We want one mower that looks after the lawn behind the workshop by itself. Just the one, no series. Nobody wants to bury a wire, so it has to notice what stands in its way, back off, turn and carry on, and it must also react when it does touch something. Later we'd like to try having it follow a border on its left side, so allow for that. It should sweep at least 250 m² on a charge, counted as speed times width, in half an hour's running. Leave the grass between 40 and 60 mm. The lawn slopes up to 15 %, and it may get caught in a shower.

It runs on 12 V, with 216 W as the full mowing load; our charger has a 5.5 x 2.1 mm plug. It lives under a bench, in a space 1000 long, 550 wide and 260 mm high, and one person has to lift it in, so keep it under 25 kg. People walk past while it works. Nothing may fly out sideways, and the cutter must stand still within 2 seconds when somebody presses stop, lifts the mower or tips it over. That has to work even if the software hangs.

On the making side, we have a lathe, a mill, a drill press, a saw, welding gear and an electronics bench. Around us there are people for printing in plastic, sheet work, moulding, forging, casting, plating, springs, extrusions, heat treatment and painting. Buy whatever is sensible to buy.

---

**What half an hour on this lawn asks**

The area fixes speed times width. With 180 mm wheels at 50 rpm the mower runs at 0.47 m/s. A 250 mm cut would then sweep 0.47 × 0.25 × 1800 = 212 m², which is too little. I take a cutting circle of 396 mm, which gives 335 m² and leaves a quarter of the time for backing off and turning.

On the slope I reckon with 18.5 kg and a rolling resistance of a tenth of the weight. The push is 18.5 × 9.81 × (0.148 + 0.10) = 45 N, or 2.0 N m at each of two wheels.

**Where the width goes**

The bowl round that circle is 466 mm wide at its bead. Driven wheels 50 mm wide beside it would make 566 mm before any gap, and the bench allows 550. So the two driven wheels stand 240 mm ahead of the cutter, where the deck is only 330 wide, and the width over the tyres is 470. They steer by running at different speeds, which saves a steering linkage. One caster follows on the centre line. Its swivel stands far enough back for the wheel to swing past the nose at the deck's rear with nearly 5 mm to spare.

The battery is the other large lump. At the full 18 A, half an hour takes 9 Ah, and lead-acid gives little more than half its rating at such a current, so I choose a sealed 15 Ah block, 181 × 77 × 167 mm and 4.8 kg. Upright on the deck it would reach 122 + 167 = 289 mm, above the bench's 260, and lying flat it would take the boards' room. In a box at the front, partly between the deck's side walls, on a tray 46 mm above the lawn, its top comes to 213. Its weight then sits just ahead of the drive axle, where the tyres need it.

**The deck**

Bowl, nose, motor bay and lugs are one sand casting in A356 with 4 mm walls. I considered a welded sheet deck, but the bowl curves both ways and the motor seats would still need milling after the welding. The drawback is a pattern and a core for a single pour. The inner faces of the motor bay are milled, which puts both wheel shafts in line. The top has a 150 mm hole with three bolts on a 203 circle. A 3 mm aluminium plate closes it and carries the cutter motor, so another motor would need another plate, not another deck.

Cross walls close the bowl in front and behind. They and the skirt reach down to 32 mm above the lawn, 16 below the blades. The blade tips pass the front wall with 10 mm to spare.

**Wheels**

Each wheel has a windscreen-wiper gearmotor with a 50:1 worm. It gives 3.5 N m running against the 2.0 needed and 18 stalled, and the worm holds the mower on the slope without a brake. At the stall, the three screws between the aluminium drum and the nylon hub carry 18 / 0.0225 / 3 = 267 N each. With half the mower's weight tripled for bumps, the shaft sees 272 N × 39 mm = 10.6 N m at the drum, about 76 MPa at the root of its serrations.

To measure turns I open each gearbox and drill 15 holes in its gear for an optical pick-up. One pulse is π × 180 / 15 = 37.7 mm of travel, and a quarter turn on the spot is about 9 pulses.

**Cutter**

A 120 W radiator fan motor drives the tool directly at 2,600 rpm with 0.33 N m, so the tips run at 54 m/s. A rigid bar blade would pass the blow of a stone to the 8 mm motor shaft. I use an aluminium carrier with two 4 g blades that swing back. Each pulls about 54 N outward. If one is lost, the imbalance bends the shaft with 54 N × 29 mm, some 31 MPa at its shoulder. The blades are laser-cut 420 steel, hardened and ground.

**Meeting things**

An infrared detector looks ahead through the front foam, with two LEDs on each side and a receiver in the middle. A second one sits in a box on the left wall for the border trial.

What they miss meets four aluminium angle bars in two rows, split in the middle so that the mower knows which side was hit. Each bar runs on two plungers with springs of 6.5 N at rest, so 13 N moves it, and either of two microswitches reports it. The upper bars stand 11 mm ahead of the visor, and still 1 mm ahead when pressed home. All four reach 235 mm from the middle, as far as the tyres; bars that ended at 204 would leave the outer 31 mm of each tyre unguarded. The lower ones have a leg of 26.4 mm, which hangs to the skirt's 32 mm above the lawn. With the upper bars' 15.9 mm leg they would end at 42, and a foot could get under them.

**Stopping without software**

A latched relay feeds all three motors. The stop button, a tilt switch that opens at 25 degrees, a photoelectric switch that looks down at the lawn, an overload, a low battery or a live charger lets it drop. A second relay, at rest, shorts the cutter motor and so brakes it.

The mowing current is 10 A for the cutter and 4 A for each wheel, 18 A in all, behind a 30 A fuse. All cables run inside, and those from the front box pass through a comb in the front of the case. On the processor board each kind of lead has a plug of its own, so leads can't be swapped between functions there.

**Making one**

No hard tool pays for a single mower. The case frame, box sides, guide blocks and hoods are sintered from PA12, which gives bosses and snaps without a mould. Brackets, plates and covers are laser-cut or punched and bent. Plungers, drums, the cutter hub and the pivot bushes are turned. Motors, caster, tyres, battery, switches and connectors are bought.

Assembly starts with the deck and caster, then the cutter motor, the front box with its bumpers, the case with its boards, the gearmotors and wheels, the blades, the battery and, last, the cover. Two nuts on each rear stud of the outrigger level the deck. The cover hooks in on the right and takes three screws on the left, and the blades come off from below with one screw and nut each.

**Against the brief**

- Size: 888 mm long with the caster trailing, 470 wide, 232 high, in a space of 1000 × 550 × 260. Met so far; the bar still to come round the tail and the bumpers' longer stroke must keep within the bench too.
- Mass: 18.5 kg by estimate, under 25. To be weighed.
- Area: 335 m² in straight running, against 250. Met on paper; the time lost in turns is to be tested.
- Half an hour: 9 Ah at full load, about all that a nominal 15 gives at 18 A. Not shown; the maker's discharge curve must settle it before release, or a block for higher currents must come in. To be tested down to 10.5 V.
- 216 W: the motors' rated currents alone make 18 A at 12 V, and the controls add about 0.3 A. The wheels need less than their rated torque, so it should hold. To be measured.
- Grass height: the blades run at 48 mm. Whether the grass stands up again behind the lower front wall is to be tested.
- Slope: the torque is met. Grip on wet grass is to be tested.
- Cutter stop: about 1.6 s of braking from 2,600 rpm, plus 0.2 s before a lift counts. Out of the grass the cutter runs faster: with 1.2 N m at stall, up to about 2,600 / (1 − 0.33 / 1.2) = 3,590 rpm. That adds some 0.16 s and makes 1.96 of the 2 allowed. The sum lacks the relays' release and, for a tip, the switch's damping. Both must be worked out, and a lighter carrier must make up whatever they take beyond 2 s. To be tested from that speed; a lift is not met yet.
- Thrown stones: the blades are walled in all round. To be tested.
- Shower: the vents are open, with a drained tray beneath. To be tested.
- Charger plug: met, with a 5.5 × 2.1 mm socket on the left.
- Noticing obstacles, backing off and turning: the detector and bumpers are fitted, but the controllers' software is still to be written, and nothing senses what is behind or what the tail swings against in a turn. Not met there: a bar with switches, as low as the skirt, must run round the tail from tyre to tyre and yield to a push from any side; the bench leaves 112 mm of length for it and the bumpers' longer stroke together, and 40 on each side. The rest is to be tested.
- Following a border: the detector on the left is fitted. To be tested.

Some weak spots stay open. The bumpers have 10 mm of stroke, and I estimate 20 to stop from full speed. The mower carries 2 J and a bar's springs take about 0.26 J, so a missed obstacle ends on the stops. What a wall, a kerb or a leg then takes isn't shown, and a thin post can mark the front wall or bend a lower bar slightly. Plungers, springs and guide blocks must get a stroke longer than the stopping distance, and the front wall must move forward for it, since the lower plungers' screws already come within about 2 mm of the battery when pressed home. Things lower than about 32 mm pass under the bars, and 6.4 N spread evenly along a bar is enough to move its outer plunger. Their drag in the grass and a test foot under the skirt have to be tried. In a turn on the spot the bars' outer ends swing 281 mm from the middle of the axle, some 30 farther than the tyres, and feel no push from the side or from behind. The ends must be made to yield and switch at such a push; whether they still catch a leg there has to be tried too.

The lift sensor sees 150 mm from a lens 112 mm up, so over 48 mm grass the mower must rise some 86 mm before it trips. The carrier also crosses its beam twice a turn, and the test must show that this doesn't mask a lift. At 2,600 rpm it does so every 12 ms, so the 0.2 s may never run out. Two sensors of shorter reach must look down outside the blades' circle instead, before and behind it; tests over hollows must set the reach, against false stops.

The model that follows doesn't have these two sensors, the bar round the tail, the longer stroke or the yielding bar ends yet, and all four hold up its release.

design.py (build123d, millimetres) builds the pieces and their assembly, and ends with product, the parts list, where each made piece names the folder of its shop programs. Its other words: bodies: what moves as one, the first standing still; joins: how the copies of a body hold; joints: a tree, each at 0 in the pose drawn; stops: copies that meet at the end of a range; couples: gears, screws, belts and cables; followers: pushed along until they touch; rolls: how it runs on the floor; springs: their two ends; cables: drawn only; order: each copy with the way it comes from, and how far; show: about six seconds of the product at work; along: threaded on before the wire is fixed; yearly: how many are made in a year; spec: the ratings, loads, sizes and flows of such a product; turn: leaves its place by turning; drives: what moves each axis; tools: tool points with their payload. Part 1 of 4:

FILE: design.py
import functools
import math

from build123d import *

# x: to the robot's left, y: to its rear, z: up; the origin is on the lawn under the middle of the drive axle.


def sin(angle):
    return math.sin(math.radians(angle))


def cos(angle):
    return math.cos(math.radians(angle))


def polar(radius, angle):
    return radius * cos(angle), radius * sin(angle)


RIGHT, LEFT = SIDES = (-1, 1)
CLEAR = {3: 3.4, 4: 4.5, 5: 5.5, 6: 6.6, 8: 9, 12: 13}  # clearance holes
PILOT = {2.2: 1.7, 2.9: 2.3, 4.2: 3.3}  # pilot holes of tapping screws
NUT_H = {3: 2.4, 4: 3.2, 5: 4.7, 6: 5.2, 8: 6.8, 12: 10.8}
WASHER_T, LARGE_WASHER = 1.6, (4.3, 12, 1)
LEAD_IN = 0.5

# Axes
WHEEL_D, TRACK, TYRE_W = 180, 420, 50
AXLE_Z = WHEEL_D / 2
BOWL_Y = 240  # cutter axis
SWIVEL_Y, TRAIL, CASTER_D = 635, 36, 125  # so that the wheel clears the nose all round

# Deck
DECK_WALL, DECK_DRAFT = 4, 0.04
SKIRT_Z, DECK_TOP, PAD_Z = 32, 120, 122
BOWL_R = 231
DECK_FRONT, NOSE_Y, NOSE_Z, LIP_H = -55, 531, 74, 10
DECK_ROWS = [  # y, half width at the skirt, height of the shoulder, half width of the top, height of its edge, height of its middle
    (DECK_FRONT, 165, 102, 161, DECK_TOP, DECK_TOP),
    (30, 165, 102, 161, DECK_TOP, DECK_TOP),
    (65, 167, 101, 161.5, DECK_TOP, DECK_TOP),
    (92, 178, 99, 163, DECK_TOP, DECK_TOP),
    (122, 198.5, 97, 168, DECK_TOP, DECK_TOP),
    (160, 216.5, 96, 173, DECK_TOP, DECK_TOP),
    (200, 227.5, 96, 176, DECK_TOP, DECK_TOP),
    (BOWL_Y, BOWL_R, 96, 177, DECK_TOP, DECK_TOP),
    (280, 227.5, 96, 175, DECK_TOP, DECK_TOP),
    (320, 216.5, 96, 170, DECK_TOP, DECK_TOP),
    (360, 197.5, 96, 162, 121, 119.5),
    (392, 176, 97, 155, 123, 113),
    (420, 164, 98, 151, 122, 110),
    (455, 159, 96, 149, 118, 107),
    (488, 157, 92, 148, 112, 104),
    (506, 156, 89, 147, 108, 102),
    (518, 153, 85, 145, 103, 99),
    (526, 147, 79, 140, 96, 93.5),
    (530, 140, 71, 134, 88, 87),
    (NOSE_Y, 135, 65, 129, 82, 81),
]
SKIRT_LINE = [(-70, 42), (20, 42), (75, SKIRT_Z), (405, SKIRT_Z), (458, 44), (469, 68), (484, 68), (496, NOSE_Z), (560, NOSE_Z)]
NOTCHES, NOTCH_W, NOTCH_Z = (468, 491), 13, 88
BAFFLE_X, BAFFLES = 172, [(30, 74), (453, 407)]  # walls that close the bowl: y in the middle and at the sides
KEEL_X = 156  # out to here they reach as low as the skirt of the bowl
GRIP_X, GRIP_PITCH, GRIP_RIBS, GRIP_Y, GRIP_Z, SHELF_SLOPE = 32.5, 6.5, 13, (432, 482), 108, 5  # tread ribs on the nose
PLAQUE_RIBS = range(3, 8)  # on the left, a plain plaque stands in their place
EAR_X, EAR_OUT, EAR_HOLE, EAR_HOLE_D = 152, 158.5, (18, 186), 11
BAY_STOCK, BAY_END = 2.5, 40  # the inner faces of the motor bay are milled as far back as this
EAR_LINE = [(DECK_FRONT, 108), (DECK_FRONT, 152), (-2, 157), (4, 197), (32, 197), (34, 135), (72, 112), (72, 108)]
ENGINE_HOLE, ENGINE_PCD, ENGINE_PAD = 150, 203, 226
ENGINE_BOLTS = [polar(ENGINE_PCD / 2, a) for a in (30, 150, 270)]
FEET = [(s * 122, y) for y in (92, 335) for s in SIDES]  # feet of the case frame
FOOT_HOLE = 5.8  # ISO 273 coarse for M5, since the printed feet stand up to 344 apart
TRAY_LUGS = [(s * 35, 21) for s in SIDES]
POST_SCREW, EAR_SCREW = (158.5, 68), (31, 128)  # x, z in the deck's front edge; y, z in its ear
MOTOR_BOLTS = [(18, 25), (-22, 22), (0, -31)]  # y, z from the axle
BOLT_X, NOSE_HOLE = 164.5, 28  # face of the pads under the motor bolts; hole for the gearbox

# Outrigger
RIG_T, RIG_R = 2.28, 2.28
RIG_X, RIG_Y, RIG_SPLAY, RIG_SLOPE = 31, 593, 16, 6
RIG_Z, RIG_LEN, RIG_FLANGE, RIG_TAB = 138, 206, 22, (156, 198)
RIG_STUDS, STUD_IN = (194, 84), 14  # along the plate from its rear end; in from its outer face
STUD_LIFT = 25  # from the deck's pad to the flange at the rear stud
BRACKET_T, BRACKET_W, BRACKET_Z, BRACKET_TOP, BRACKET_END = 3.04, 48, 155, 187, 652
BRACKET_SCREWS = [(s * 16, z) for z in (171, 181) for s in SIDES]

# Drive: wiper gearmotor, z along its output shaft from the middle of the gear
GEAR_X = 122
MODULE, TEETH, GEAR_W, HELIX, BACKLASH = 1.2, 50, 12, 4.9, 0.1
GEAR_R, WORM_R = MODULE * TEETH / 2 / cos(HELIX), 7
WORM_X = GEAR_R + WORM_R
BOX_R, BOX_BACK, BOX_NOSE, LID_Z, LID_T, GASKET_T = 35.5, 11, 45.5, -12, 1.9, 0.4
LID_SCREWS = [polar(38, a) for a in (120, 240, 305)]
MOUNT_Z, MOUNT_DEPTH = EAR_X - GEAR_X, 15
CAN_D, CAN_Y = 52, (42, 106)
SHAFT_D, CONE_Z, CONE_L, CONE_TAPER, SERRATIONS, SHAFT_END = 12, 48.5, 9, 1 / 3, 24, 71.5  # wiper output: serrated cone 1:3 and M8 end
ENCODER_HOLES, ENCODER_D, ENCODER_R, LID_HOLE = 15, 3, 21, (0, 28)
DRUM_D, DRUM_T, DRUM_PILOT, DRUM_PILOT_H = 62, 14, 24, 5
NUT_WELL, NUT_SEAT = 21, -4
DRUM_SCREWS = [polar(22.5, a) for a in (30, 150, 270)]
DRUM_CBORE, DRUM_CBORE_H = 9, 4
RIM_D, RIM_SEAT_D, RIM_FACE, HUB_D, SPOKES, TREAD_RIBS = 117, 111, 22, 32, 12, 80

# Cutter
PLATE_T, FAN_D, FAN_Z = 3.04, 100, (88, 146)
FAN_EARS, FAN_EAR_T = [polar(62, a) for a in (90, 210, 330)], 2.5
FAN_BEARINGS = (82, 142)
PLATE_TOP = PAD_Z + PLATE_T
SPINDLE_D, SPINDLE_SHOULDER, SLINGER_T = 8, 77, 1.52  # fan motor shaft
CARRIER_Z, CARRIER_T, CARRIER_W, CARRIER_END, CARRIER_EDGE = 52, 2.66, 30, 18, 0.3
CUT_R, PIVOT_R = 198, 160
BLADE_Z, BLADE_W, BLADE_T, BLADE_HEEL, BLADE_BEVEL = 48, 18, 0.76, 9, 20
PIVOT_D, PIVOT_L, PIVOT_BORE, PIVOT_FLANGE, BLADE_PLAY = 7, 1, 4.2, 12, 0.1
BLADE_SCREWS = [(s * 19, 0) for s in SIDES]
ARBOR_D, ARBOR_FLANGE, ARBOR_FLANGE_T, ARBOR_SET_Z = 24, 50, 9, 14.5
ARBOR_H = SPINDLE_SHOULDER - SLINGER_T - CARRIER_Z - CARRIER_T
LIFT_EYE, LIFT_EYE_D, LIFT_EYE_Z, LIFT_NUT_H = polar(62.5, 30), 12, (112, 162), 6  # it looks down at the lawn through the motor plate

# Front box
BOX_X, BOX_T, BOX_LEAN = EAR_X, 3, 7
BOX_Y, BOX_Z, BOX_H, VISOR, VISOR_ANGLE = -107, 43, 154, 16, 135
BOX_IN = BOX_X - BOX_T
CHEEK_TOP, PATCH, PATCH_T = 212, (-58, -6, 161, 185), 1
ANGLE_W, ANGLE_T, ANGLE_SPAN = 15.875, 3.175, (6, 140)  # corner angles
ANGLE_FRONT, ANGLE_SIDE, ANGLE_HOLE = (36, 92), (26, 122), 9
TRAY_T, TRAY_R, TRAY_SCREW, TRAY_FLANGE = 3.04, 3.04, (-72, 56), 21
TRAY_TOP = BOX_Z + TRAY_T
BATTERY, BATTERY_Y, TERMINAL_X, TERMINAL_Y, TERMINAL_DROP = (181, 77, 167), -27.5, 76, 1, 9  # 12 V 15 Ah block
BATTERY_TOP = TRAY_TOP + BATTERY[2]
TIE_RODS, CLAMP_T = [(0, BATTERY_Y + s * 46.5) for s in SIDES], 2.28
TIE_ROD_L, TIE_ROD_Z = 185, 37
SHOE_PLAY, SHOE_WALL, SHOE_H, SHOE_GRIP, SHOE_SCREWS = (1, 0.5), 2.5, 12, 15, [(4.5, s * 25) for s in SIDES]  # a shoe takes each end of the battery

# Bumpers: heights up the front wall, distances out from its face
BAR_L, BAR_GAP, BAR_H, BAR_W, BAR_T, BAR_HOLE = 234, 1, (26.4, 15.875), 7.938, 3.175, 8.5  # out to the tyres' faces; the lower bars hang as low as the skirt
BAR_ROWS, PLUNGERS, BLOCK_SCREWS = (9, 109), (18, 116), (58, 92)
BUMP, SPACER_L = 10, 11  # so that the upper ones lead the visor over their whole stroke
BAR_BACK = LARGE_WASHER[2] + NUT_H[4]  # from the washer that stops on the wall to the bar or its spacer
PLUNGER_D, PLUNGER_BORE, TAIL_D, TAIL_BORE = 7.938, 8.4, 5, 5.4
PLUNGER_TAPS = (4, 9), (3, 6.5)  # thread and its depth, in front and behind
BLOCK_BASE, SPRING_SEAT, BLOCK_D, CHAMBER_W, TAIL_SWING = 10, 24, 26.5, 20, 3.5
SPRING_D, SPRING_WIRE, SPRING_COILS, SPRING_FREE, SPRING_L = 7.8, 0.8, 8, 25, 20  # 1.3 N/mm, 6.5 N at rest
PLUNGER_SHOULDER, PLUNGER_L = BUMP + SPRING_SEAT - SPRING_L, BUMP + BLOCK_D
STRIKER_W, STRIKER_T = 9, 1.52
LEVER_PIVOT, LEVER_L, LEVER_T, LEVER_HELD, LEVER_FREE = (8.5, 1), 17.5, 0.3, 5, 15
SWITCH_X, SWITCH_W, SWITCH_H, SWITCH_HOLES = (PLUNGERS[0] + 21, PLUNGERS[1] - 21), 6.4, 10, [(s * 4.75, -7.5) for s in SIDES]
SWITCH_D = BLOCK_D - LEVER_PIVOT[1] - LEVER_L * sin(LEVER_HELD) - LEVER_T / 2

# Case
CASE_X, CASE_FRONT, CASE_REAR, CASE_TOP, CASE_Z = 163, -120, 375, 232, 137
COVER_T, COVER_R, COVER_FRONT = 0.91, 0.91, -38.5
COVER_LIPS, COVER_BACK, COVER_LAP = (8, 11), 85, 8  # right, left
COVER_HOOK, HOOK_ANGLE, HOOK_PLAY = 3.5, 60, 0.3  # the right lip turns in under the rail of the frame
COVER_SCREWS, DIMPLE_D, DIMPLE_H = [(150, y) for y in (-26, 125.5, 362)], 9, 2.5
VENT_X, VENT_PITCH, VENTS, VENT_W, VENT_L = 26.5, 4.8, 44, 2.2, 17
VENT_ROWS, EXTENSION_ROWS = (36.5, 8, -20.5), (-56.5, -86.5)
DRIP, DRIP_Z, DRIP_WALL, DRAIN, DRAIN_D = (-84, 137, -97, 47), (223.3, 229), 1.5, (18, 19), 6  # tray under all the vents, and its spout
TAPE_W, TAPE_L, TAPE_T = 5, 55, 0.8  # the tray hangs on double-sided foam tape, which lets the nylon grow on the steel
FRAME_WALL, FRAME_FRONT, FRAME_OUT, FRAME_REAR = 2.5, 38, 161, 373
FRAME_TOP, BOSS_TOP = CASE_TOP - COVER_T, CASE_TOP - COVER_T - DIMPLE_H
LATCH_EYES, FRAME_RIBS = [350 - 42.5 * k for k in range(6)], [58 + 20 * k for k in range(16)]
CHASSIS_SCREWS = [(82, 159), (64, 146)]
BUTTONS, PANEL = [(93, 204), (93, 183)], (220, 330, 180, 208)
PANEL_X, PANEL_Z, MAIN_SWITCH_Y, JACK_Y = 153, 194, 280, 245
POD, POD_OUT, POD_WALL, WINDOW_T = (160, 196.5, 70, 47), 203, 2.5, 2  # green box: y, z, length, height
POD_SEAM, POD_PAD = 28, (17, 3)  # from the case; width and thickness of the two pads behind it
POD_SCREWS, POD_BOARD_X, WINDOW_IN = [(s * 14, 0) for s in SIDES], 175, 1.2
TILT_SWITCH, TILT_SCREWS, TILT_FLANGE_T = (110, 205), [(s * 16, 0) for s in SIDES], 2
BRIDGE_X = 112
FOAM_T, BED_T = 10, 25  # the soft bed is squeezed to 17
COMB_X, COMB_TOP, COMB_PLAY = 68, 219, 0.8  # cable comb in the front of the frame
COMB = {  # x, z and diameter of the cable in each slot
    "battery": (TERMINAL_X, BATTERY_TOP - TERMINAL_DROP + 3.5, 4.8), "motor": (BRIDGE_X, 196, 4.5), "emitter": (99, 200, 1.5), "receiver": (GEAR_X + BOX_BACK + 2.5, 211, 1.5),
    "lower bumper": (94, 208, 1.5), "upper bumper": (120, 213, 1.5),
}

# Infrared unit
RAIL_Y, RAIL_Z, RAIL_T = -109, 198, 3
RAIL_TOP = CASE_TOP - 2 * COVER_T
RAIL_SCREWS = [(-41, 203), (-68, 203)]
EYE_Z, EYES = 213, [s * x for s in SIDES for x in (131, 141)]
HOOD, RECEIVER_HOOD, HOOD_WALL, FILTER_T = (10, 8.6, 10), (9, 11, 13), 1.2, 2
LED_STAND, RECEIVER_STAND, RECEIVER_PINS = 10.3, 16.3, -3.5  # spacers bring the lenses to the mouths of their hoods
POD_EYES = [(s * 20, 8) for s in SIDES]

# Boards: size, screw holes, and sockets as (kind, x, y, angle)
PCB_T, PCB_Z, PCB_HOLE, IR_BOARD_Y = 1.6, 146, 3.2, -98
corner_holes = lambda w, h: [(a * (w / 2 - 4.5), b * (h / 2 - 4.5)) for b in SIDES for a in SIDES]
BOARDS = {
    "power": ((146, 120), corner_holes(146, 120), {"J1": ("XT90", -47, -50, 0), "J2": ("XT60", 44, -43, 180), "J3": ("XT60", 44, -28, 180), "J4": ("XT60", -27, 0, -90), "J5": ("XH2", -20, 55, 0),
                                                   "J6": ("XH2", -42, 55, 0), "J7": ("XH2", -53, 55, 0), "J8": ("XH2", 55, 55, 0), "J9": ("XH5", -5, 55, 0), "J10": ("XH2", -31, 55, 0),
                                                   "J11": ("XH3", 24, 55, 0)}),
    "bridge": ((66, 96), corner_holes(66, 96), {"J1": ("XT60", 0, -23, 90), "J2": ("XT60", 0, -41, 0), "J3": ("XH3", 0, 42, 0)}),
    "processor": ((60, 110), corner_holes(60, 110), {"J1": ("XH5", 24, -37, 90), "J2": ("XH3", -24, -36, 90), "J3": ("XH3", 24, -22, 90), "J4": ("XH4", -24, -21, 90), "J5": ("XH4", 24, -7, 90),
                                                     "J6": ("PH4", -24, -5, 90), "J7": ("XH2", -24, 9, 90), "J8": ("XH2", 24, 7, 90), "J9": ("XH2", -24, 20, 90), "J10": ("XH2", 24, 18, 90),
                                                     "J11": ("PH3", 24, 31, 90)}),
    "infrared": ((290, 26), [(x, 0) for x in (-118, -30, 30, 118)], {"J1": ("XH4", -102, 2, 0)}),
    "side": ((62, 39), [(s * 25, -13.5) for s in SIDES], {"J1": ("XH3", 0, -12, 0)}),
}
# On the processor board each kind of lead has a plug of its own: 12 V five poles, encoders four, bridges three, bumpers two, and the detectors' 5 V the smaller PH series
PLUGS = {"XT90": (21, 10.5, 30), "XT60": (15.6, 8.2, 24), "XH2": (7.4, 5.7, 10), "XH3": (9.9, 5.7, 10), "XH4": (12.4, 5.7, 10), "XH5": (14.9, 5.7, 10), "PH3": (7.9, 4.5, 8), "PH4": (9.9, 4.5, 8)}
XH_PITCH, PH_PITCH = 2.5, 2
PLUG_PINS = {"XT90": (11, 6.2), "XT60": (7.2, 4.5)}  # pitch and hole
MOSFET_AT, MOSFET_HOLE_Z, MOSFET_TAB = (-53, 9), 18.3, (1.85, 3.15)
MOSFET_LEGS, LEG_HOLE = (-2.54, 0, 2.54), 1.1
SINK, SINK_T, SINK_PITCH, SINK_HOLE = (34.9, 12.7, 38.1), 1.6, 25.4, 2.5
SINK_PINS = [(MOSFET_AT[0] + s * SINK_PITCH / 2, MOSFET_AT[1] + MOSFET_TAB[1] + SINK_T / 2) for s in SIDES]
BLADE_FUSES, FUSE_PEG = [(-22, -50), (22, -2)], 2.4  # main fuse, cutter fuse

# Places
WALL = Plane((0, BOX_Y, BOX_Z), x_dir=(1, 0, 0), z_dir=(0, -cos(BOX_LEAN), -sin(BOX_LEAN))).location  # y up the front wall, z out of it
GEARBOX = {s: Plane((s * GEAR_X, 0, AXLE_Z), x_dir=(0, s, 0), z_dir=(s, 0, 0)).location for s in SIDES}  # y up, z toward the wheel
WHEEL = {s: GEARBOX[s] * Pos(0, 0, TRACK / 2 - GEAR_X) for s in SIDES}
DRUM = {s: WHEEL[s] * Pos(0, 0, -TYRE_W / 2) for s in SIDES}
ARMATURE = {s: GEARBOX[s] * Plane((-s * WORM_X, 0, 0), x_dir=(s, 0, 0), z_dir=(0, 1, 0)).location for s in SIDES}
BUMPERS = [(s, row, SPACER_L * (row == BAR_ROWS[1])) for row in BAR_ROWS for s in SIDES]
BLOCKS = [WALL * Pos(0, row, 0) * Rot(0, 0, 90 - 90 * s) for s, row, _ in BUMPERS]
SWITCHES = [at * Pos(x, 0, -SWITCH_D) * Rot(-90, 0, 0) for at in BLOCKS for x in SWITCH_X]  # one beside each plunger, its lever toward the rear
CUTTER, SWIVEL = Pos(0, BOWL_Y, 0), Pos(0, SWIVEL_Y, 0)
CARRIER = CUTTER * Pos(0, 0, CARRIER_Z) * Rot(0, 0, 90)
PIVOTS = [CARRIER * Rot(0, 0, a) * Pos(PIVOT_R, 0) for a in (0, 180)]
SHOES = [Pos(0, BATTERY_Y, TRAY_TOP) * Rot(0, 0, 90 - 90 * s) * Pos(BATTERY[0] / 2 + SHOE_PLAY[0], 0) for s in SIDES]
FORK = SWIVEL * Rot(0, 0, 180)
CASTER = FORK * Pos(0, TRAIL, CASTER_D / 2) * Rot(0, 90, 0)
POD_AT = Plane((FRAME_OUT, *POD[:2]), x_dir=(0, 1, 0), z_dir=(1, 0, 0)).location
POWER_AT, PROCESSOR_AT = Pos(0, 116, PCB_Z), Pos(-112, 235, PCB_Z)
BRIDGE_AT = {s: Pos(s * BRIDGE_X, 110, PCB_Z) for s in SIDES}
TILT_AT = Pos(*TILT_SWITCH, PCB_Z)
INFRARED_AT = Plane((0, IR_BOARD_Y, EYE_Z), x_dir=(1, 0, 0), z_dir=(0, -1, 0)).location
SIDE_AT = POD_AT * Pos(0, 0, POD_BOARD_X - FRAME_OUT)
BOARD_PLACES = [("power", POWER_AT), ("bridge", BRIDGE_AT[RIGHT]), ("bridge", BRIDGE_AT[LEFT]), ("processor", PROCESSOR_AT), ("infrared", INFRARED_AT), ("side", SIDE_AT)]
FLIP = Rot(180, 0, 0)


def facing(side, x, y, z):
    """A place on one side of the robot, its z pointing outward."""
    return Plane((side * x, y, z), x_dir=(0, side, 0), z_dir=(side, 0, 0)).location


def rig_plane(side):
    """The outer face of an outrigger plate: y is the height, z points inward."""
    return Plane((side * RIG_X, RIG_Y, 0), x_dir=(sin(RIG_SPLAY), -side * cos(RIG_SPLAY), 0), z_dir=(-side * cos(RIG_SPLAY), -sin(RIG_SPLAY), 0))


def stud_seat(side, along):
    """On the underside of an outrigger flange, z square to it."""
    at = rig_plane(side).location * Pos(side * along * cos(RIG_SLOPE), RIG_Z - along * sin(RIG_SLOPE), STUD_IN)
    return at * Rot(0, 0, -side * RIG_SLOPE) * Rot(-90, 0, 0)


STUD_SEATS = [stud_seat(s, along) for along in RIG_STUDS for s in SIDES]
STUD_PADS = [*STUD_SEATS[:2], *(at * Pos(0, 0, -STUD_LIFT) for at in STUD_SEATS[2:])]


def socket(board, ref):
    """Where a plug stands; those of the two detector boards are on the back."""
    name, at = BOARD_PLACES[board]
    _, x, y, angle = BOARDS[name][2][ref]
    return at * Pos(x, y, 0) * (FLIP if name in ("infrared", "side") else Pos(0, 0, PCB_T)) * Rot(0, 0, angle)


SOCKETS = {kind: [(k, ref) for k, (name, _) in enumerate(BOARD_PLACES) for ref, s in BOARDS[name][2].items() if s[0] == kind] for kind in PLUGS}


# ---------------------------------------------------------------- plain shapes
def block(x0, x1, y0, y1, z0, z1):
    return Solid.make_box(abs(x1 - x0), abs(y1 - y0), abs(z1 - z0), Plane((min(x0, x1), min(y0, y1), min(z0, z1))))


def rod(d, z0, z1, at=Location()):
    return Solid.make_cylinder(d / 2, abs(z1 - z0), Plane((0, 0, min(z0, z1)))).moved(at)


def cone(d0, d1, z0, z1, at=Location()):
    return Solid.make_cone(d0 / 2, d1 / 2, z1 - z0, Plane((0, 0, z0))).moved(at)


def outline(points):
    """A face through (x, y) or (x, y, corner radius)."""
    face = Face(Wire.make_polygon([p[:2] for p in points]))
    for p in (p for p in points if len(p) == 3):
        face = face.fillet_2d(p[2], [face.vertices().sort_by_distance((*p[:2], 0))[0]])
    return face if face.normal_at().Z > 0 else -face


def turned(profile):
    """A profile of (radius, z) turned about z."""
    return Solid.revolve(Plane.XZ * outline(profile), 360, Axis.Z)


def cut(*shapes):
    add(list(shapes), mode=Mode.SUBTRACT)


def allowance(angle, radius, t):
    """Length of a bend in the flat."""
    return math.radians(abs(angle)) * (radius + (0.38 if radius <= t else 0.43) * t)


def fold(flat, t, bends):
    """Sheet from its flat. A bend is (start, end, angle, radius): the line where it begins, with its flange on the right; a flange takes along what was bent on it before."""
    base, solids = flat.face(), []
    for start, end, angle, radius in bends:
        a, along = Vector(*start), (Vector(*end) - Vector(*start)).normalized()
        out, length, width = along.cross(Vector(0, 0, 1)), (Vector(*end) - a).length, allowance(angle, radius, t)
        strip = lambda u, v: outline([(p.X, p.Y) for p in (a + out * u, a + out * v, a + out * v + along * length, a + out * u + along * length)])
        zone = strip(0, width)
        rest = base.cut(zone).faces().sort_by(lambda f: f.area)
        hinge = Axis(a + Vector(0, 0, t + radius), -along)
        swung = lambda solid: solid.translate(-out * width).rotate(hinge, angle)
        solids = [swung(solid) if (solid.center() - a).dot(out) > width else solid for solid in solids]
        for neck in base.intersect(zone).faces():
            root = min(neck.edges(), key=lambda e: (e.center() - a).dot(out))
            solids.append(Solid.revolve(Face.extrude(root, (0, 0, t)), angle, hinge))
        solids += [swung(Solid.extrude(f, (0, 0, t))) for f in rest[:-1]]
        base = rest[-1]
    return Solid.extrude(base, (0, 0, t)).fuse(*solids)


# ---------------------------------------------------------------- deck
def evenly(rows, count):
    """Rows at even steps on curves that pass through the given ones without overshoot."""
    steps = [math.hypot(b[0] - a[0], max(abs(v - u) for u, v in zip(a[1:], b[1:]))) for a, b in zip(rows, rows[1:])]
    rates = [[(v - u) / h for u, v in zip(a, b)] for a, b, h in zip(rows, rows[1:], steps)]
    slopes = [rates[0], *([2 * p * q / (p + q) if p * q > 0 else 0 for p, q in zip(a, b)] for a, b in zip(rates, rates[1:])), rates[-1]]
    out = []
    for i in range(count):
        s, k = i * sum(steps) / (count - 1), 0
        while k < len(steps) - 1 and s > steps[k]:
            s, k = s - steps[k], k + 1
        t, h = s / steps[k], steps[k]
        out.append([(1 + 2 * t) * (1 - t) ** 2 * a + t * (1 - t) ** 2 * h * p + t * t * (3 - 2 * t) * b + t * t * (t - 1) * h * q
                    for a, b, p, q in zip(rows[k], rows[k + 1], slopes[k], slopes[k + 1])])
    return out


def deck_section(y, skirt, shoulder, top, edge, middle, bottom, rail):
    """Skirt, shoulder, step, side rail and shelf as one rounded line across the deck."""
    wall_at = lambda z: skirt - (z - SKIRT_Z) * DECK_DRAFT
    ledge = wall_at(shoulder) - top
    corners = [Vector(x, y, z) for x, z in [(wall_at(bottom), bottom), (wall_at(shoulder - 36), shoulder - 36), (wall_at(shoulder), shoulder),
                                            (top + 0.18 * ledge, shoulder + 5), (top, edge), (top - rail, edge), (top - rail - 12, middle), (top - 60, middle), (30, middle)]]
    ends = [corners[0], *((a + b) / 2 for a, b in zip(corners[1:-1], corners[2:]))]
    half = [a * (1 - t) ** 2 + c * 2 * t * (1 - t) + b * t * t for a, c, b in zip(ends, corners[1:], ends[1:]) for t in (0, 1 / 3, 2 / 3)]
    half += [Vector(x, y, middle) for x in (ends[-1].X, ends[-1].X * 2 / 3, ends[-1].X / 3)]
    points = [*half, Vector(0, y, middle), *(Vector(-p.X, y, p.Z) for p in reversed(half))]
    return Wire([Edge.make_spline(points, parameters=list(range(len(points)))), Edge.make_line(points[-1], points[0])])


@functools.cache
def deck_body(wall=0):
    """The deck's outer body, or with a wall the room under it."""
    rows = []
    for k, (y, skirt, shoulder, top, edge, middle) in enumerate(DECK_ROWS):
        a, b = DECK_ROWS[max(k - 1, 0)], DECK_ROWS[min(k + 1, len(DECK_ROWS) - 1)]
        steep = 1 if y > NOTCHES[1] else math.hypot(1, (b[1] - a[1]) / (b[0] - a[0]))
        shift = wall if y > NOTCHES[1] or k == 0 else 0
        rows.append((y - shift, skirt - wall * steep, shoulder - wall, top - wall * 1.1, edge - wall, middle - wall))
    return Solid.make_loft([deck_section(*row, SKIRT_Z - 12 - wall, 24 - wall * 1.3) for row in evenly(rows, 56)])


def baffle_arc(apex, end, offset):
    """The arc of a baffle that closes the bowl, moved back by offset."""
    return [(-BAFFLE_X, end + offset), (0, apex + offset), (BAFFLE_X, end + offset)]


def baffle(apex, end, more=0):
    sections = []
    for z, t in ((SKIRT_Z - 4, DECK_WALL - 0.7), (DECK_TOP + 4, DECK_WALL + 0.5)):
        a, b = ([(x, y, z) for x, y in baffle_arc(apex, end, way * (t + more) / 2)] for way in SIDES)
        sections.append(Wire([Edge.make_three_point_arc(*a), Edge.make_line(a[2], b[2]), Edge.make_three_point_arc(*b[::-1]), Edge.make_line(b[0], a[0])]))
    return Solid.make_loft(sections, ruled=True)


def boss(d0, d1, z0, z1, at):
    """A drafted round pad on the deck's curved skin."""
    return Solid.make_loft([Wire.make_circle(d / 2, Plane((0, 0, z))) for d, z in ((d0, z0), ((d0 + d1) / 2 - 0.1, (z0 + z1) / 2), (d1, z1))]).moved(at)


def side_plane(side, x):
    """Seen from the side: y across, z up."""
    return Plane.YZ.offset(side * x)


def under_skirt():
    """What lies under the deck's lower edge and in its axle notches."""
    with BuildPart(mode=Mode.PRIVATE) as space:
        with BuildSketch(Plane.YZ):
            Polygon((SKIRT_LINE[0][0], 0), (SKIRT_LINE[-1][0], 0), *SKIRT_LINE[::-1], align=None)
            for y in NOTCHES:
                Polygon((y - NOTCH_W / 2 - 2, 30), (y + NOTCH_W / 2 + 2, 30), (y + NOTCH_W / 2, NOTCH_Z), (y - NOTCH_W / 2, NOTCH_Z), align=None)
                with Locations((y, NOTCH_Z)):
                    Circle(NOTCH_W / 2)
        extrude(amount=BOWL_R + 20, both=True)
        cut(*(baffle(*b, 0.2) & block(-KEEL_X, KEEL_X, 0, NOSE_Y, SKIRT_Z, NOSE_Z) for b in BAFFLES))
    return space.part


@functools.cache
def deck_outside(stock=0):
    """All that the deck shows from above, as a solid block; stock lies on the faces that are milled."""
    with BuildPart() as deck:
        add(deck_body())
        with BuildSketch(Plane.XY.offset(NOSE_Z - 2)):  # lip round the nose
            with Locations((0, NOSE_Y + 1.5 - 30)):
                RectangleRounded(2 * 156.5, 60, 26)
        extrude(amount=LIP_H + 2, taper=2)
        add(cone(2 * BOWL_R + 4, 2 * BOWL_R + 3.5, SKIRT_Z - 2, SKIRT_Z + 5, CUTTER) & block(-240, 240, 100, 380, 0, 50))  # bead of the skirt
        for side in SIDES:
            with BuildPart():  # handle ear
                with BuildSketch(side_plane(side, EAR_X - BAY_STOCK - 1)) as ear:
                    Polygon(*EAR_LINE[::-1], align=None)
                    fillet(ear.vertices().filter_by(lambda v: v.Y > 190), 11)
                    fillet(ear.vertices().filter_by(lambda v: 130 < v.Y < 140), 20)
                    fillet(ear.vertices().filter_by(lambda v: 155 < v.Y < 160), 5)
                extrude(amount=side * (EAR_OUT - EAR_X + BAY_STOCK + 1))
                with BuildSketch(Plane.XZ):  # its draft
                    add(outline([(side * (EAR_OUT + 0.05), DECK_TOP + 2), (side * (EAR_OUT + 2), 200), (side * (EAR_OUT - 1.4), 200)]))
                extrude(amount=70, both=True, mode=Mode.SUBTRACT)
                with BuildSketch(side_plane(side, EAR_OUT - 2.5)):
                    with Locations((EAR_HOLE[0], EAR_HOLE[1] + 8)):
                        SlotOverall(60, 20, rotation=90)
                extrude(amount=side * 4, mode=Mode.SUBTRACT)
        with BuildSketch(Plane((0, GRIP_Y[0], GRIP_Z), x_dir=(1, 0, 0), z_dir=(0, sin(SHELF_SLOPE), cos(SHELF_SLOPE)))):
            length = GRIP_Y[1] - GRIP_Y[0]
            with Locations(*[(s * (GRIP_X + k * GRIP_PITCH), length / 2) for s in SIDES for k in range(GRIP_RIBS) if s == RIGHT or k not in PLAQUE_RIBS]):
                Rectangle(5, length)
            with Locations((GRIP_X + (PLAQUE_RIBS[0] + PLAQUE_RIBS[-1]) / 2 * GRIP_PITCH, length / 2)):
                Rectangle(5 + (len(PLAQUE_RIBS) - 1) * GRIP_PITCH, length)
        extrude(amount=1.8, taper=35)
        add([cone(ENGINE_PAD + 4, ENGINE_PAD, DECK_TOP - 2, PAD_Z + stock, CUTTER),
             *(boss(24, 20, DECK_TOP - 3, PAD_Z + stock, Pos(x, y)) for x, y in FEET), *(boss(26, 16, -9, 0, at) for at in STUD_PADS),
             *(boss(18, 14, -8, 0, facing(s, BOLT_X, y, AXLE_Z + z)) for s in SIDES for y, z in MOTOR_BOLTS)])
        cut(under_skirt())
    return deck.part


@functools.cache
def deck_room():
    """The bowl, the nose and the motor bay, with the bosses that stand in them"""
    with BuildPart() as room:
        add(deck_body(DECK_WALL))
        cut(*(baffle(*b) for b in BAFFLES))
        cut(*(boss(13, 18, DECK_TOP - 10, DECK_TOP - 1, at) for at in [*(Pos(x, y) for x, y in FEET), *(CUTTER * Pos(x, y) for x, y in ENGINE_BOLTS)]),
            *(boss(14, 19, -14, -4, at) for at in STUD_PADS))
        for side in SIDES:
            cut(block(side * (EAR_X - 12), side * 170, DECK_FRONT - 10, DECK_FRONT + 11, SKIRT_Z + 3, DECK_TOP + 10),  # front post
                *(rod(20, -12, 15, facing(side, EAR_X, y, AXLE_Z + z)) for y, z in MOTOR_BOLTS))
        with BuildSketch(Plane.XY.offset(SKIRT_Z - 6)):  # the motor bay is open above
            with BuildLine():
                arc = ThreePointArc(*baffle_arc(*BAFFLES[0], -5))
                Polyline(arc @ 1, ((arc @ 1).X, DECK_FRONT - 3), ((arc @ 0).X, DECK_FRONT - 3), arc @ 0)
            make_face()
            Rectangle(2 * (EAR_X - BAY_STOCK), 300, mode=Mode.INTERSECT)
        extrude(amount=175, dir=(0, 0, 1))
        cut(*(block(x - 6, x + 6, y - 6, y + 12, TRAY_TOP, TRAY_TOP + 12) for x, y in TRAY_LUGS))
    return room.part


def make_deck():
    holes = [rod(ENGINE_HOLE, 100, 130, CUTTER), *(rod(6, 100, 130, CUTTER * Pos(x, y)) for x, y in ENGINE_BOLTS), *(rod(5, 100, 130, Pos(x, y)) for x, y in FEET),
             *(rod(6, -20, 5, at) for at in STUD_PADS), *(rod(5, 40, 60, Pos(x, y)) for x, y in TRAY_LUGS)]
    for side in SIDES:
        through = lambda d, y, z: rod(d, -2, 20, facing(side, EAR_X, y, z))
        holes += [through(NOSE_HOLE, 0, AXLE_Z), through(EAR_HOLE_D, *EAR_HOLE), through(CLEAR[4], *EAR_SCREW), *(through(CLEAR[6], y, AXLE_Z + z) for y, z in MOTOR_BOLTS),
                  rod(4, -15, 1, Pos(side * POST_SCREW[0], DECK_FRONT, POST_SCREW[1]) * Rot(90, 0, 0))]
    with BuildPart() as deck:
        add(deck_outside())
        cut(deck_room())
        cut(*(block(side * (EAR_X - 2 * BAY_STOCK), side * EAR_X, DECK_FRONT - 1, BAY_END, 0, CASE_TOP) for side in SIDES))  # seats of the gearmotors and the cheeks
        cut(*holes)
    return deck.part


# ---------------------------------------------------------------- outrigger and caster
RIG_PLATES = {  # upper edge from the front to the rear, round holes, windows: distance along the plate, height
    LEFT: ([(205, 127), (197, 127), (194, 137), (200, 178, 2), (195, 179), (194, 175), (190, 176), (189, 182, 2), (183, 182), (182, 176), (158, 176), (157, 182, 2), (149, 183, 2), (148, 178),
            (130, 178, 4), (116, 166, 2), (112, 171, 2), (89, 172), (86, 167), (81, 173), (76, 173), (72, 166, 5), (57, 166, 8), (53, 191, 2), (39, 195), (33, 193), (6, RIG_TAB[1])],
           [(43, 161, 12), (21, 172, 7), (19, 153, 6), (12, 180, 7), (13, 190, 3), (46, 181, 4), (88, 156, 6), (96, 164, 3), (131, 169, 4), (161, 149, 3)],
           [(147, 144, 12, 6), (163, 164, 12, 9)]),
    RIGHT: ([(205, 127), (197, 127), (194, 135), (200, 178, 2), (195, 179), (194, 175), (190, 176), (189, 183, 2), (183, 183), (182, 178), (156, 179), (155, 183, 2), (146, 184, 2), (145, 179),
             (125, 180), (121, 184), (81, 184), (76, 167, 7), (54, 167, 9), (50, 189, 2), (35, 191), (33, 193), (6, RIG_TAB[1])],
            [(12, 177, 8), (20, 172, 6), (16, 154, 5), (46, 180, 4), (85, 170, 8), (99, 168, 6), (114, 170, 9), (122, 139, 3)],
            [(34, 170, 13, 10), (30, 148, 16, 7), (65, 145, 5, 9), (75, 144, 5, 9), (85, 143, 5, 9), (153, 152, 44, 36)]),
}
RIG_CURL = (81, 121, 184)  # rolled tab on the right plate
RIG_NOTCH, RIG_SPARE = (51, 12, 9), {RIGHT: (150, 7), LEFT: (19, 4)}  # across the right plate's lower bend: along, length, reach each way; unused hole in each flange: along, diameter
RIG_TURN = 90 - RIG_SPLAY
RIG_SETBACK = (RIG_R + RIG_T) * math.tan(math.radians(RIG_TURN / 2))
RIG_TAB_X = RIG_X - RIG_SETBACK  # where the flat of the rear tab begins


def rig_foot(along, up):
    """A point of the flat, measured along and above the plate's sloping lower face."""
    return along * cos(RIG_SLOPE) + up * sin(RIG_SLOPE), RIG_Z - along * sin(RIG_SLOPE) + up * cos(RIG_SLOPE)


def rig_flat(side):
    """The flat of an outrigger plate, and its bends."""
    edge, holes, windows = RIG_PLATES[side]
    root = RIG_R + RIG_T
    flange = 2 * root - allowance(90, RIG_R, RIG_T)  # up = flange - distance in from the outer face
    tab = RIG_SETBACK - allowance(RIG_TURN, RIG_R, RIG_T) - RIG_TAB_X  # along = tab + distance from the centre line
    hand = lambda p: (side * p[0], *p[1:])
    points = [(tab + 4, RIG_TAB[1], 2), (tab + 4, RIG_TAB[0], 2), (RIG_SETBACK + 2, RIG_TAB[0]), rig_foot(RIG_SETBACK + 2, root + 2),
              (*rig_foot(RIG_SETBACK + 2, flange - RIG_FLANGE), 2), (*rig_foot(RIG_LEN, flange - RIG_FLANGE), 2), rig_foot(RIG_LEN, root + 2), *edge]
    bends = [(rig_foot(0, root), rig_foot(RIG_LEN + 1, root), 90), ((RIG_SETBACK, RIG_TAB[1] + 1), (RIG_SETBACK, RIG_TAB[0] - 1), RIG_TURN)]
    with BuildSketch() as flat:
        add(outline([hand(p) for p in points]))
        if side == RIGHT:
            with Locations((-sum(RIG_CURL[:2]) / 2, RIG_CURL[2] + 5)):
                RectangleRounded(RIG_CURL[1] - RIG_CURL[0] - 4, 18, 1)
            with Locations(Pos(*hand(rig_foot(RIG_NOTCH[0], flange / 2))) * Rot(0, 0, RIG_SLOPE)):
                RectangleRounded(RIG_NOTCH[1], 2 * RIG_NOTCH[2] - flange, 1.2, mode=Mode.SUBTRACT)
            bends.append(((RIG_CURL[1], RIG_CURL[2] + 1), (RIG_CURL[0], RIG_CURL[2] + 1), 80))
        in_flange = [*((along, CLEAR[6]) for along in RIG_STUDS), RIG_SPARE[side]]
        round_holes = [*holes, *((*rig_foot(along, flange - STUD_IN), d) for along, d in in_flange), *((tab + x, z, CLEAR[4]) for x, z in BRACKET_SCREWS if x > 0)]
        for x, z, d in round_holes:
            with Locations((side * x, z)):
                Circle(d / 2, mode=Mode.SUBTRACT)
        for x, z, w, h in windows:
            with Locations(Pos(side * x, z) * Rot(0, 0, -side * RIG_SLOPE)):
                RectangleRounded(w, h, 1.2, mode=Mode.SUBTRACT)
    return flat.sketch, [(*(hand(a), hand(b))[::side], angle, RIG_R) for a, b, angle in bends]


def outrigger(side):
    flat, bends = rig_flat(side)
    with BuildPart() as plate:
        add(fold(flat, RIG_T, bends))
    return plate.part


def make_outrigger_right():
    return outrigger(RIGHT)


def make_outrigger_left():
    return outrigger(LEFT)


def bracket_flat():
    """y runs back from the outrigger's tabs."""
    root = 2 * BRACKET_T
    up = root - allowance(90, BRACKET_T, BRACKET_T) + root + BRACKET_Z  # y = up - height, on the upright leg
    with BuildSketch() as flat:
        add(outline([(s * BRACKET_W / 2, y, 2) for s, y in ((-1, up - BRACKET_TOP), (1, up - BRACKET_TOP), (1, BRACKET_END - RIG_Y), (-1, BRACKET_END - RIG_Y))]))
        with Locations((0, SWIVEL_Y - RIG_Y)):
            Circle(CLEAR[12] / 2, mode=Mode.SUBTRACT)
        with Locations(*[(x, up - z) for x, z in BRACKET_SCREWS]):
            Circle(CLEAR[4] / 2, mode=Mode.SUBTRACT)
        with Locations((0, up - BRACKET_TOP)):
            SlotOverall(34, 5, rotation=90, mode=Mode.SUBTRACT)
    return flat.sketch, [((-BRACKET_W / 2 - 1, root), (BRACKET_W / 2 + 1, root), 90, BRACKET_T)]


def make_caster_bracket():
    flat, bends = bracket_flat()
    with BuildPart() as bracket:
        add(fold(flat, BRACKET_T, bends))
    return bracket.part


FORK_W, FORK_T, FORK_TOP, RACE_D = 48, 2.5, 139, 44
STEM_TOP = BRACKET_Z + 18


def make_caster_stem():
    with BuildPart() as stem:  # M12 stem, dust cap, kingpin and lower race
        add(turned([(0, STEM_TOP), (5, STEM_TOP), (6, STEM_TOP - 1), (6, BRACKET_Z), (RACE_D / 2 + 1, BRACKET_Z, 1.5), (RACE_D / 2 + 1, BRACKET_Z - 3), (10, BRACKET_Z - 3),
                    (10, FORK_TOP - FORK_T - 0.05), (17, FORK_TOP - FORK_T - 0.05), (17, FORK_TOP - 7, 2), (0, FORK_TOP - 7)]))
    return stem.part


def make_caster_fork():
    axle = (TRAIL, CASTER_D / 2)
    with BuildPart() as fork:
        with BuildSketch(Plane.XY.offset(40)):
            with Locations((0, 60)):
                SlotCenterToCenter(120, FORK_W, rotation=90)
        extrude(amount=FORK_TOP - 40)
        fillet(fork.edges().group_by(Axis.Z)[-1], 4)
        with BuildSketch(Plane.XY.offset(40)):
            with Locations((0, 60)):
                SlotCenterToCenter(120, FORK_W - 2 * FORK_T, rotation=90)
        extrude(amount=FORK_TOP - FORK_T - 40, mode=Mode.SUBTRACT)
        with BuildSketch(Plane.YZ):
            add(outline([(-30, FORK_TOP + 5), (-30, 124), (-11, 88, 30), (TRAIL + 1, 44, 11), (TRAIL + 19, 62, 11), (25, 95, 45), (25, FORK_TOP + 5)]))
        extrude(amount=FORK_W, both=True, mode=Mode.INTERSECT)
        add(turned([(0, FORK_TOP - 1), (RACE_D / 2, FORK_TOP - 1), (RACE_D / 2, BRACKET_Z - 3.05), (0, BRACKET_Z - 3.05)]))  # upper race
        cut(rod(20.1, FORK_TOP - 5, BRACKET_Z), rod(8.1, -30, 30, Pos(0, *axle) * Rot(0, 90, 0)), rod(5, -30, 30, Pos(0, TRAIL - 6, axle[1] + 17) * Rot(0, 90, 0)))
    return fork.part


CASTER_RIM, CASTER_W, CASTER_HUB = 52, 30, 12


def make_caster_wheel():
    half = [(7, 5), (10.96, 5), (10.96, CASTER_HUB), (24, CASTER_HUB), (27, 5, 2), (44, 5, 4), (48, 14, 1), (CASTER_RIM, 14)]
    with BuildPart() as wheel:
        add(turned([*half, *((p[0], -p[1], *p[2:]) for p in reversed(half))]))
    return wheel.part


def make_caster_tyre():
    r, w = CASTER_D / 2, CASTER_W / 2
    with BuildPart() as tyre:
        add(turned([(CASTER_RIM, -w + 1), (CASTER_RIM + 3, -w), (r, -w + 0.5, 6), (r, w - 0.5, 6), (CASTER_RIM + 3, w), (CASTER_RIM, w - 1)]))
    return tyre.part


def make_thread_guard():
    top = FORK_W / 2 - FORK_T
    with BuildPart() as guard:
        add(turned([(4.05, CASTER_HUB), (6, CASTER_HUB), (6, CASTER_HUB + 1), (25, CASTER_HUB + 1), (25, CASTER_HUB + 3, 1), (14, top, 3), (4.05, top)]))
    return guard.part


def ring(bore, outside, height):
    with BuildPart() as part:
        with BuildSketch():
            Circle(outside / 2)
            Circle(bore / 2, mode=Mode.SUBTRACT)
        extrude(amount=height)
    return part.part


# ---------------------------------------------------------------- drive
def gearbox(side):
    """Die-cast housing of a wiper gearmotor, with its bushes"""
    worm = Plane((-side * WORM_X, 0, 0), x_dir=(side, 0, 0), z_dir=(0, 1, 0)).location
    with BuildPart() as housing:
        add([rod(2 * BOX_R, LID_Z, BOX_BACK), cone(30, 25, BOX_BACK, BOX_NOSE), rod(23, -28, CAN_Y[0], worm), rod(CAN_D, CAN_Y[0] - 5, CAN_Y[0], worm),
             *(rod(8, LID_Z, BOX_BACK, Pos(-side * x, y)) for x, y in LID_SCREWS), *(rod(13, BOX_BACK - 2, MOUNT_Z, Pos(side * y, z)) for y, z in MOTOR_BOLTS),
             block(-6, 6, BOX_R - 2, BOX_R + 10, -7, 7)])  # the last is the motor's terminal block
        cut(rod(2 * BOX_R - 6, LID_Z, BOX_BACK - 3), rod(SHAFT_D + 0.06, 0, BOX_NOSE), rod(ENCODER_D, 0, BOX_BACK, Pos(0, ENCODER_R)),
            rod(18, -16, 28, worm), rod(8.06, -24.1, CAN_Y[0], worm),
            *(rod(3, LID_Z, LID_Z + 9, Pos(-side * x, y)) for x, y in LID_SCREWS), *(rod(6, MOUNT_Z - MOUNT_DEPTH, MOUNT_Z, Pos(side * y, z)) for y, z in MOTOR_BOLTS))
    return housing.part


def make_motor_can():
    r, (z0, z1) = CAN_D / 2, CAN_Y
    with BuildPart() as can:
        add(turned([(r - 2, z0), (r, z0), (r, z1, 4), (8, z1), (8, z1 + 8, 2), (0, z1 + 8), (0, z1 + 6), (4.03, z1 + 6), (4.03, z1 - 2), (r - 2, z1 - 2, 2)]))
    return can.part


def make_motor_magnet():
    with BuildPart() as magnet:
        with BuildSketch(Plane.XZ):
            add(outline([(20.6, 57), (CAN_D / 2 - 2, 57), (CAN_D / 2 - 2, 98), (20.6, 98)]))
        revolve(axis=Axis.Z, revolution_arc=135)
    return magnet.part


def make_brush_plate():
    with BuildPart() as plate:
        add([rod(CAN_D - 4.4, CAN_Y[0], CAN_Y[0] + 2), block(-23, 23, -4, 4, CAN_Y[0] + 2, CAN_Y[0] + 10)])
        cut(rod(20.1, CAN_Y[0], CAN_Y[0] + 10))
    return plate.part


def make_armature():
    lead, depth = math.pi * MODULE / cos(HELIX), 1.25 * MODULE
    gap = lambda r: lead / 4 + 0.04 + (r - WORM_R) * math.tan(math.radians(20))
    low, high = WORM_R - depth, WORM_R + MODULE + 0.2
    with BuildPart() as armature:  # worm, commutator, windings and stack on one shaft
        add(turned([(0, -24), (4, -24), (4, -11), (WORM_R + MODULE, -11), (WORM_R + MODULE, 11), (4, 11), (4, 44), (10, 44), (10, 54), (16, 54, 3), (16, 60), (20, 60), (20, 95),
                    (16, 95), (16, 101, 3), (4, 101), (4, CAN_Y[1] + 5.9), (0, CAN_Y[1] + 5.9)]))
        groove = Solid.sweep(Plane.XZ * outline([(low, -gap(low)), (high, -gap(high)), (high, gap(high)), (low, gap(low))]), Wire([Edge.make_helix(lead, lead, WORM_R)]), is_frenet=True)
        for turn in range(-4, 4):
            cut(Pos(0, 0, turn * lead) * groove)
    return armature.part


def cone_r(z):
    """Radius of the output shaft's cone."""
    return (SHAFT_D - (z - CONE_Z) * CONE_TAPER) / 2


def make_output_shaft():
    r, end, collar, clip = SHAFT_D / 2, CONE_Z + CONE_L, BOX_BACK - 3.05, BOX_NOSE + 0.05
    with BuildPart() as shaft:  # with its thrust collar inside the housing and its retaining ring outside
        add(turned([(0, -GEAR_W / 2), (r, -GEAR_W / 2), (r, GEAR_W / 2), (9, GEAR_W / 2), (9, collar), (r, collar), (r, clip), (9, clip), (9, clip + 1), (r, clip + 1), (r, CONE_Z),
                    (cone_r(end), end), (4, end), (4, SHAFT_END - 0.8), (3.2, SHAFT_END), (0, SHAFT_END)]))
        with BuildPart(mode=Mode.PRIVATE) as groove:
            with BuildSketch(Plane.XZ):
                add(outline([(r - 0.3, CONE_Z), (r + 1, CONE_Z), (r + 1, end), (cone_r(end) - 0.3, end)]))
            extrude(amount=0.2, both=True)
        with PolarLocations(0, SERRATIONS):
            add(groove.part, mode=Mode.SUBTRACT)
    return shaft.part

def gear_outline():
    """Involute teeth, one of them on +x."""
    pressure = math.atan(math.tan(math.radians(20)) / cos(HELIX))
    involute = lambda a: math.tan(a) - a
    half = lambda r: math.degrees(math.pi / 2 / TEETH - BACKLASH / 2 / GEAR_R + involute(pressure) - involute(math.acos(GEAR_R * math.cos(pressure) / r)))
    radii, pitch, edges = (GEAR_R - 1.25 * MODULE, GEAR_R, GEAR_R + MODULE), 360 / TEETH, []
    for k in range(TEETH):
        up, down = ([polar(r, k * pitch + s * half(r)) for r in radii[::-s]] for s in SIDES)
        edges += [Edge.make_three_point_arc(*up), Edge.make_line(up[2], down[0]), Edge.make_three_point_arc(*down), Edge.make_line(down[2], polar(radii[0], (k + 1) * pitch - half(radii[0])))]
    return Wire(edges)


def make_encoder_gear():
    twist = math.degrees(GEAR_W / 2 * math.tan(math.radians(HELIX)) / GEAR_R)
    with BuildPart() as gear:  # the gearmotor's own, moulded onto its shaft
        add(Solid.make_loft([Pos(0, 0, s * GEAR_W / 2) * Rot(0, 0, s * twist) * gear_outline() for s in SIDES], ruled=True))
        with BuildSketch():
            Circle(SHAFT_D / 2)
            with PolarLocations(ENCODER_R, ENCODER_HOLES, start_angle=90):
                Circle(ENCODER_D / 2)
        extrude(amount=15, both=True, mode=Mode.SUBTRACT)
    return gear.part


def lid_flat():
    with BuildSketch() as flat:
        Circle(BOX_R)
        with Locations(*LID_SCREWS):
            Circle(4.5)
        fillet([v for v in flat.vertices() if min(math.dist((v.X, v.Y), p) for p in LID_SCREWS) < 5 and math.hypot(v.X, v.Y) < BOX_R + 0.1], 2)
        with Locations(*LID_SCREWS, LID_HOLE):
            Circle(CLEAR[3] / 2, mode=Mode.SUBTRACT)
    return flat.sketch


def plate(flat, t):
    with BuildPart() as part:
        extrude(flat, amount=t)
    return part.part


def make_gearbox_lid():
    return plate(lid_flat(), LID_T)


def make_lid_gasket():
    with BuildPart() as gasket:
        extrude(lid_flat(), amount=GASKET_T)
        cut(rod(2 * BOX_R - 6, 0, GASKET_T))
    return gasket.part


def make_grommet():
    with BuildPart() as grommet:
        add(turned([(0.8, -1), (2.7, -1), (2.7, 0), (CLEAR[3] / 2, 0), (CLEAR[3] / 2, LID_T), (2.7, LID_T), (2.7, LID_T + 1), (0.8, LID_T + 1)]))
    return grommet.part


def make_encoder_eye():
    with BuildPart() as eye:  # half of a slotted optical switch
        add(block(-3, 3, -3, 4, 0, 4.5))
        cut(rod(1.5, 4, 4.5))
    return eye.part


DRUM_Z = (TRACK - TYRE_W) / 2 - GEAR_X  # of its face against the wheel, along the output shaft
DRUM_PROFILE = [(DRUM_PILOT / 2 - 0.05 - LEAD_IN, DRUM_PILOT_H), (DRUM_PILOT / 2 - 0.05, DRUM_PILOT_H - LEAD_IN), (DRUM_PILOT / 2 - 0.05, 0), (DRUM_D / 2 - LEAD_IN, 0), (DRUM_D / 2, -LEAD_IN),
                (DRUM_D / 2, LEAD_IN - DRUM_T), (DRUM_D / 2 - LEAD_IN, -DRUM_T)]
DRUM_CONE = [(cone_r(DRUM_Z + z), z) for z in (-DRUM_T, NUT_SEAT)]  # the nut, at 15 N m, draws it onto the serrations; 1.5 of the bore is left to draw on, 2.5 to the retaining ring


def make_drum():
    with BuildPart() as drum:
        add(turned([*DRUM_PROFILE, *DRUM_CONE, (NUT_WELL / 2, NUT_SEAT), (NUT_WELL / 2, DRUM_PILOT_H)]))
        cut(*(rod(d, -DRUM_T, z, Pos(x, y)) for x, y in DRUM_SCREWS for d, z in ((CLEAR[4], 0), (DRUM_CBORE, DRUM_CBORE_H - DRUM_T))))
    return drum.part


CAP_Z, CAP_BARB, BARB_H, BARB_BACK = RIM_FACE - 5, 9, 0.6, 35  # the barbs' backs slope, so that the cap pulls off by hand
BARB_RUN = BARB_H * cos(BARB_BACK) / sin(BARB_BACK)


def make_wheel_hub():
    rim, seat, back, tube = RIM_D / 2, RIM_SEAT_D / 2, -TYRE_W / 2, DRUM_PILOT / 2 + 0.15
    with BuildPart() as hub:
        add(turned([(tube + LEAD_IN, back), (HUB_D / 2, back), (HUB_D / 2, 3), (seat - 3, 3), (seat - 3, -RIM_FACE), (rim, -RIM_FACE), (rim, 3 - RIM_FACE), (seat, 3 - RIM_FACE),
                    (seat, RIM_FACE - 3), (rim, RIM_FACE - 3), (rim, RIM_FACE, 1), (seat - 2, RIM_FACE, 1), (seat - 2, RIM_FACE - 3), (seat - 4, RIM_FACE - 4), (seat - 4, 6, 2), (HUB_D / 2, 6, 2),
                    (HUB_D / 2, CAP_Z), (tube + LEAD_IN, CAP_Z), (tube, CAP_Z - LEAD_IN), (tube, back + LEAD_IN)]))
        root, crest = CAP_Z - CAP_BARB + BARB_RUN, CAP_Z - CAP_BARB
        cut(turned([(0, root), (tube, root), (tube + BARB_H, crest), (tube + BARB_H, crest - 3), (0, crest - 3)]))  # groove for the cap's barbs
        with BuildPart(mode=Mode.PRIVATE) as rib:
            with BuildSketch(Plane.XZ):
                add(outline([(HUB_D / 2 - 1, -20), (seat - 2, -20), (seat - 2, RIM_FACE - 5), (38, 10, 25), (HUB_D / 2 - 1, RIM_FACE - 5.5)]))
            extrude(amount=1, both=True)
        with PolarLocations(0, SPOKES):
            add(rib.part)
        add([rod(10, back, 4, Pos(x, y)) for x, y in DRUM_SCREWS])
        cut(*(rod(PILOT[4.2], back, back + 17, Pos(x, y)) for x, y in DRUM_SCREWS))
    return hub.part


def make_hub_cap():
    spigot, end = DRUM_PILOT / 2, -CAP_BARB - 2.5
    with BuildPart() as cap:
        add(turned([(0, 6), (HUB_D / 2 - 0.5, 5.5, 2), (HUB_D / 2, 0), (spigot, 0), (spigot, BARB_RUN - CAP_BARB), (spigot + BARB_H, -CAP_BARB), (spigot + BARB_H, -CAP_BARB - 0.6),
                    (spigot - 0.4, end), (spigot - 1.3, end), (spigot - 1.3, 3), (0, 3)]))
        cut(Rot(0, 0, 180 / SPOKES) * block(spigot + 0.5, HUB_D, -3, 3, 0, 1.5))  # notch for a screwdriver
        cut(*(Rot(0, 0, a) * block(-HUB_D, HUB_D, -1, 1, end, -0.5) for a in range(0, 180, 45)))  # eight snap fingers
    return cap.part


def make_tyre():
    r, w, seat, rim = WHEEL_D / 2, TYRE_W / 2, RIM_SEAT_D / 2 - 1.5, RIM_D / 2  # it is stretched onto the rim
    side = [(seat, RIM_FACE - 3), (rim, RIM_FACE - 3), (rim + 0.5, RIM_FACE), (66, w - 0.6), (66.5, w - 1.4), (67.5, w - 0.4), (75, w), (75.5, w - 0.9), (76.5, w - 0.1), (r - 2, w - 1.5, 7)]
    half = [*side, (r - 0.5, 11), (r, 0)]
    with BuildPart() as tyre:
        add(turned([*half, *((p[0], -p[1], *p[2:]) for p in reversed(half[:-1]))]))
        cut(turned([(seat + 8, -w + 8, 4), (r - 9, -w + 8, 7), (r - 9, w - 8, 7), (seat + 8, w - 8, 4)]))  # semi-pneumatic
        with BuildPart(mode=Mode.PRIVATE) as groove:
            with BuildSketch(Plane.XZ):
                add(outline([(r + 1, -w), (r + 1, w), (r - 5, w), (r - 2.4, 8), (r - 2.4, -8), (r - 5, -w)]))
            extrude(amount=1, both=True)
        with PolarLocations(0, TREAD_RIBS, start_angle=180 / TREAD_RIBS):
            add(groove.part, mode=Mode.SUBTRACT)
    return tyre.part


# ---------------------------------------------------------------- cutter
def motor_plate_flat():
    with BuildSketch() as flat:
        Circle(ENGINE_PAD / 2)
        for d, places in ((FAN_D + 0.6, [(0, 0)]), (CLEAR[6], ENGINE_BOLTS), (CLEAR[5], FAN_EARS), (LIFT_EYE_D + 0.3, [LIFT_EYE])):
            with Locations(*places):
                Circle(d / 2, mode=Mode.SUBTRACT)
    return flat.sketch


def make_motor_plate():
    return plate(motor_plate_flat(), PLATE_T)


def make_lift_sensor():
    r, (low, high) = LIFT_EYE_D / 2, LIFT_EYE_Z
    with BuildPart() as sensor:  # threaded barrel, its lens at the lower end
        add(turned([(0, low), (r - LEAD_IN, low), (r, low + LEAD_IN), (r, high - 8), (r - 1, high - 8), (r - 1, high, 1), (0, high)]))
    return sensor.part


def make_fan_can():
    r, z = FAN_D / 2, FAN_BEARINGS[0]
    with BuildPart() as can:
        add(turned([(7, z - 2), (15, z - 2, 2), (15, FAN_Z[0]), (r, FAN_Z[0], 5), (r, PLATE_TOP + FAN_EAR_T), (r - 2, PLATE_TOP + FAN_EAR_T), (r - 2, FAN_Z[0] + 2, 3), (13, FAN_Z[0] + 2), (13, z),
                    (11, z), (11, z - 0.6), (7, z - 0.6)]))
        with BuildSketch(Plane.XY.offset(PLATE_TOP)):
            with PolarLocations(r + 4, 3, start_angle=90):
                SlotCenterToCenter(16, 16)
            Circle(r - 1, mode=Mode.SUBTRACT)
            with Locations(*FAN_EARS):
                Circle(CLEAR[5] / 2, mode=Mode.SUBTRACT)
        extrude(amount=FAN_EAR_T)
    return can.part


def make_fan_cap():
    r, z, low = FAN_D / 2, FAN_BEARINGS[1], PLATE_TOP + FAN_EAR_T
    with BuildPart() as cap:
        add(turned([(0, z + 11), (15, z + 11, 2), (15, FAN_Z[1]), (r, FAN_Z[1], 5), (r, low), (r - 2, low), (r - 2, FAN_Z[1] - 2, 3), (15, FAN_Z[1] - 2), (15, z), (13, z), (13, z + 8), (11, z + 8),
                    (11, z + 9), (0, z + 9)]))
        add([block(-9, 9, -38, -26, FAN_Z[1] - 1, FAN_Z[1] + 8), *(block(s * 12.1, s * 32, -5, 5, z - 10, z - 1) for s in SIDES), *(block(s * 20, s * 32, -5, 5, z - 1, FAN_Z[1] - 1) for s in SIDES)])  # terminals, brushes
    return cap.part
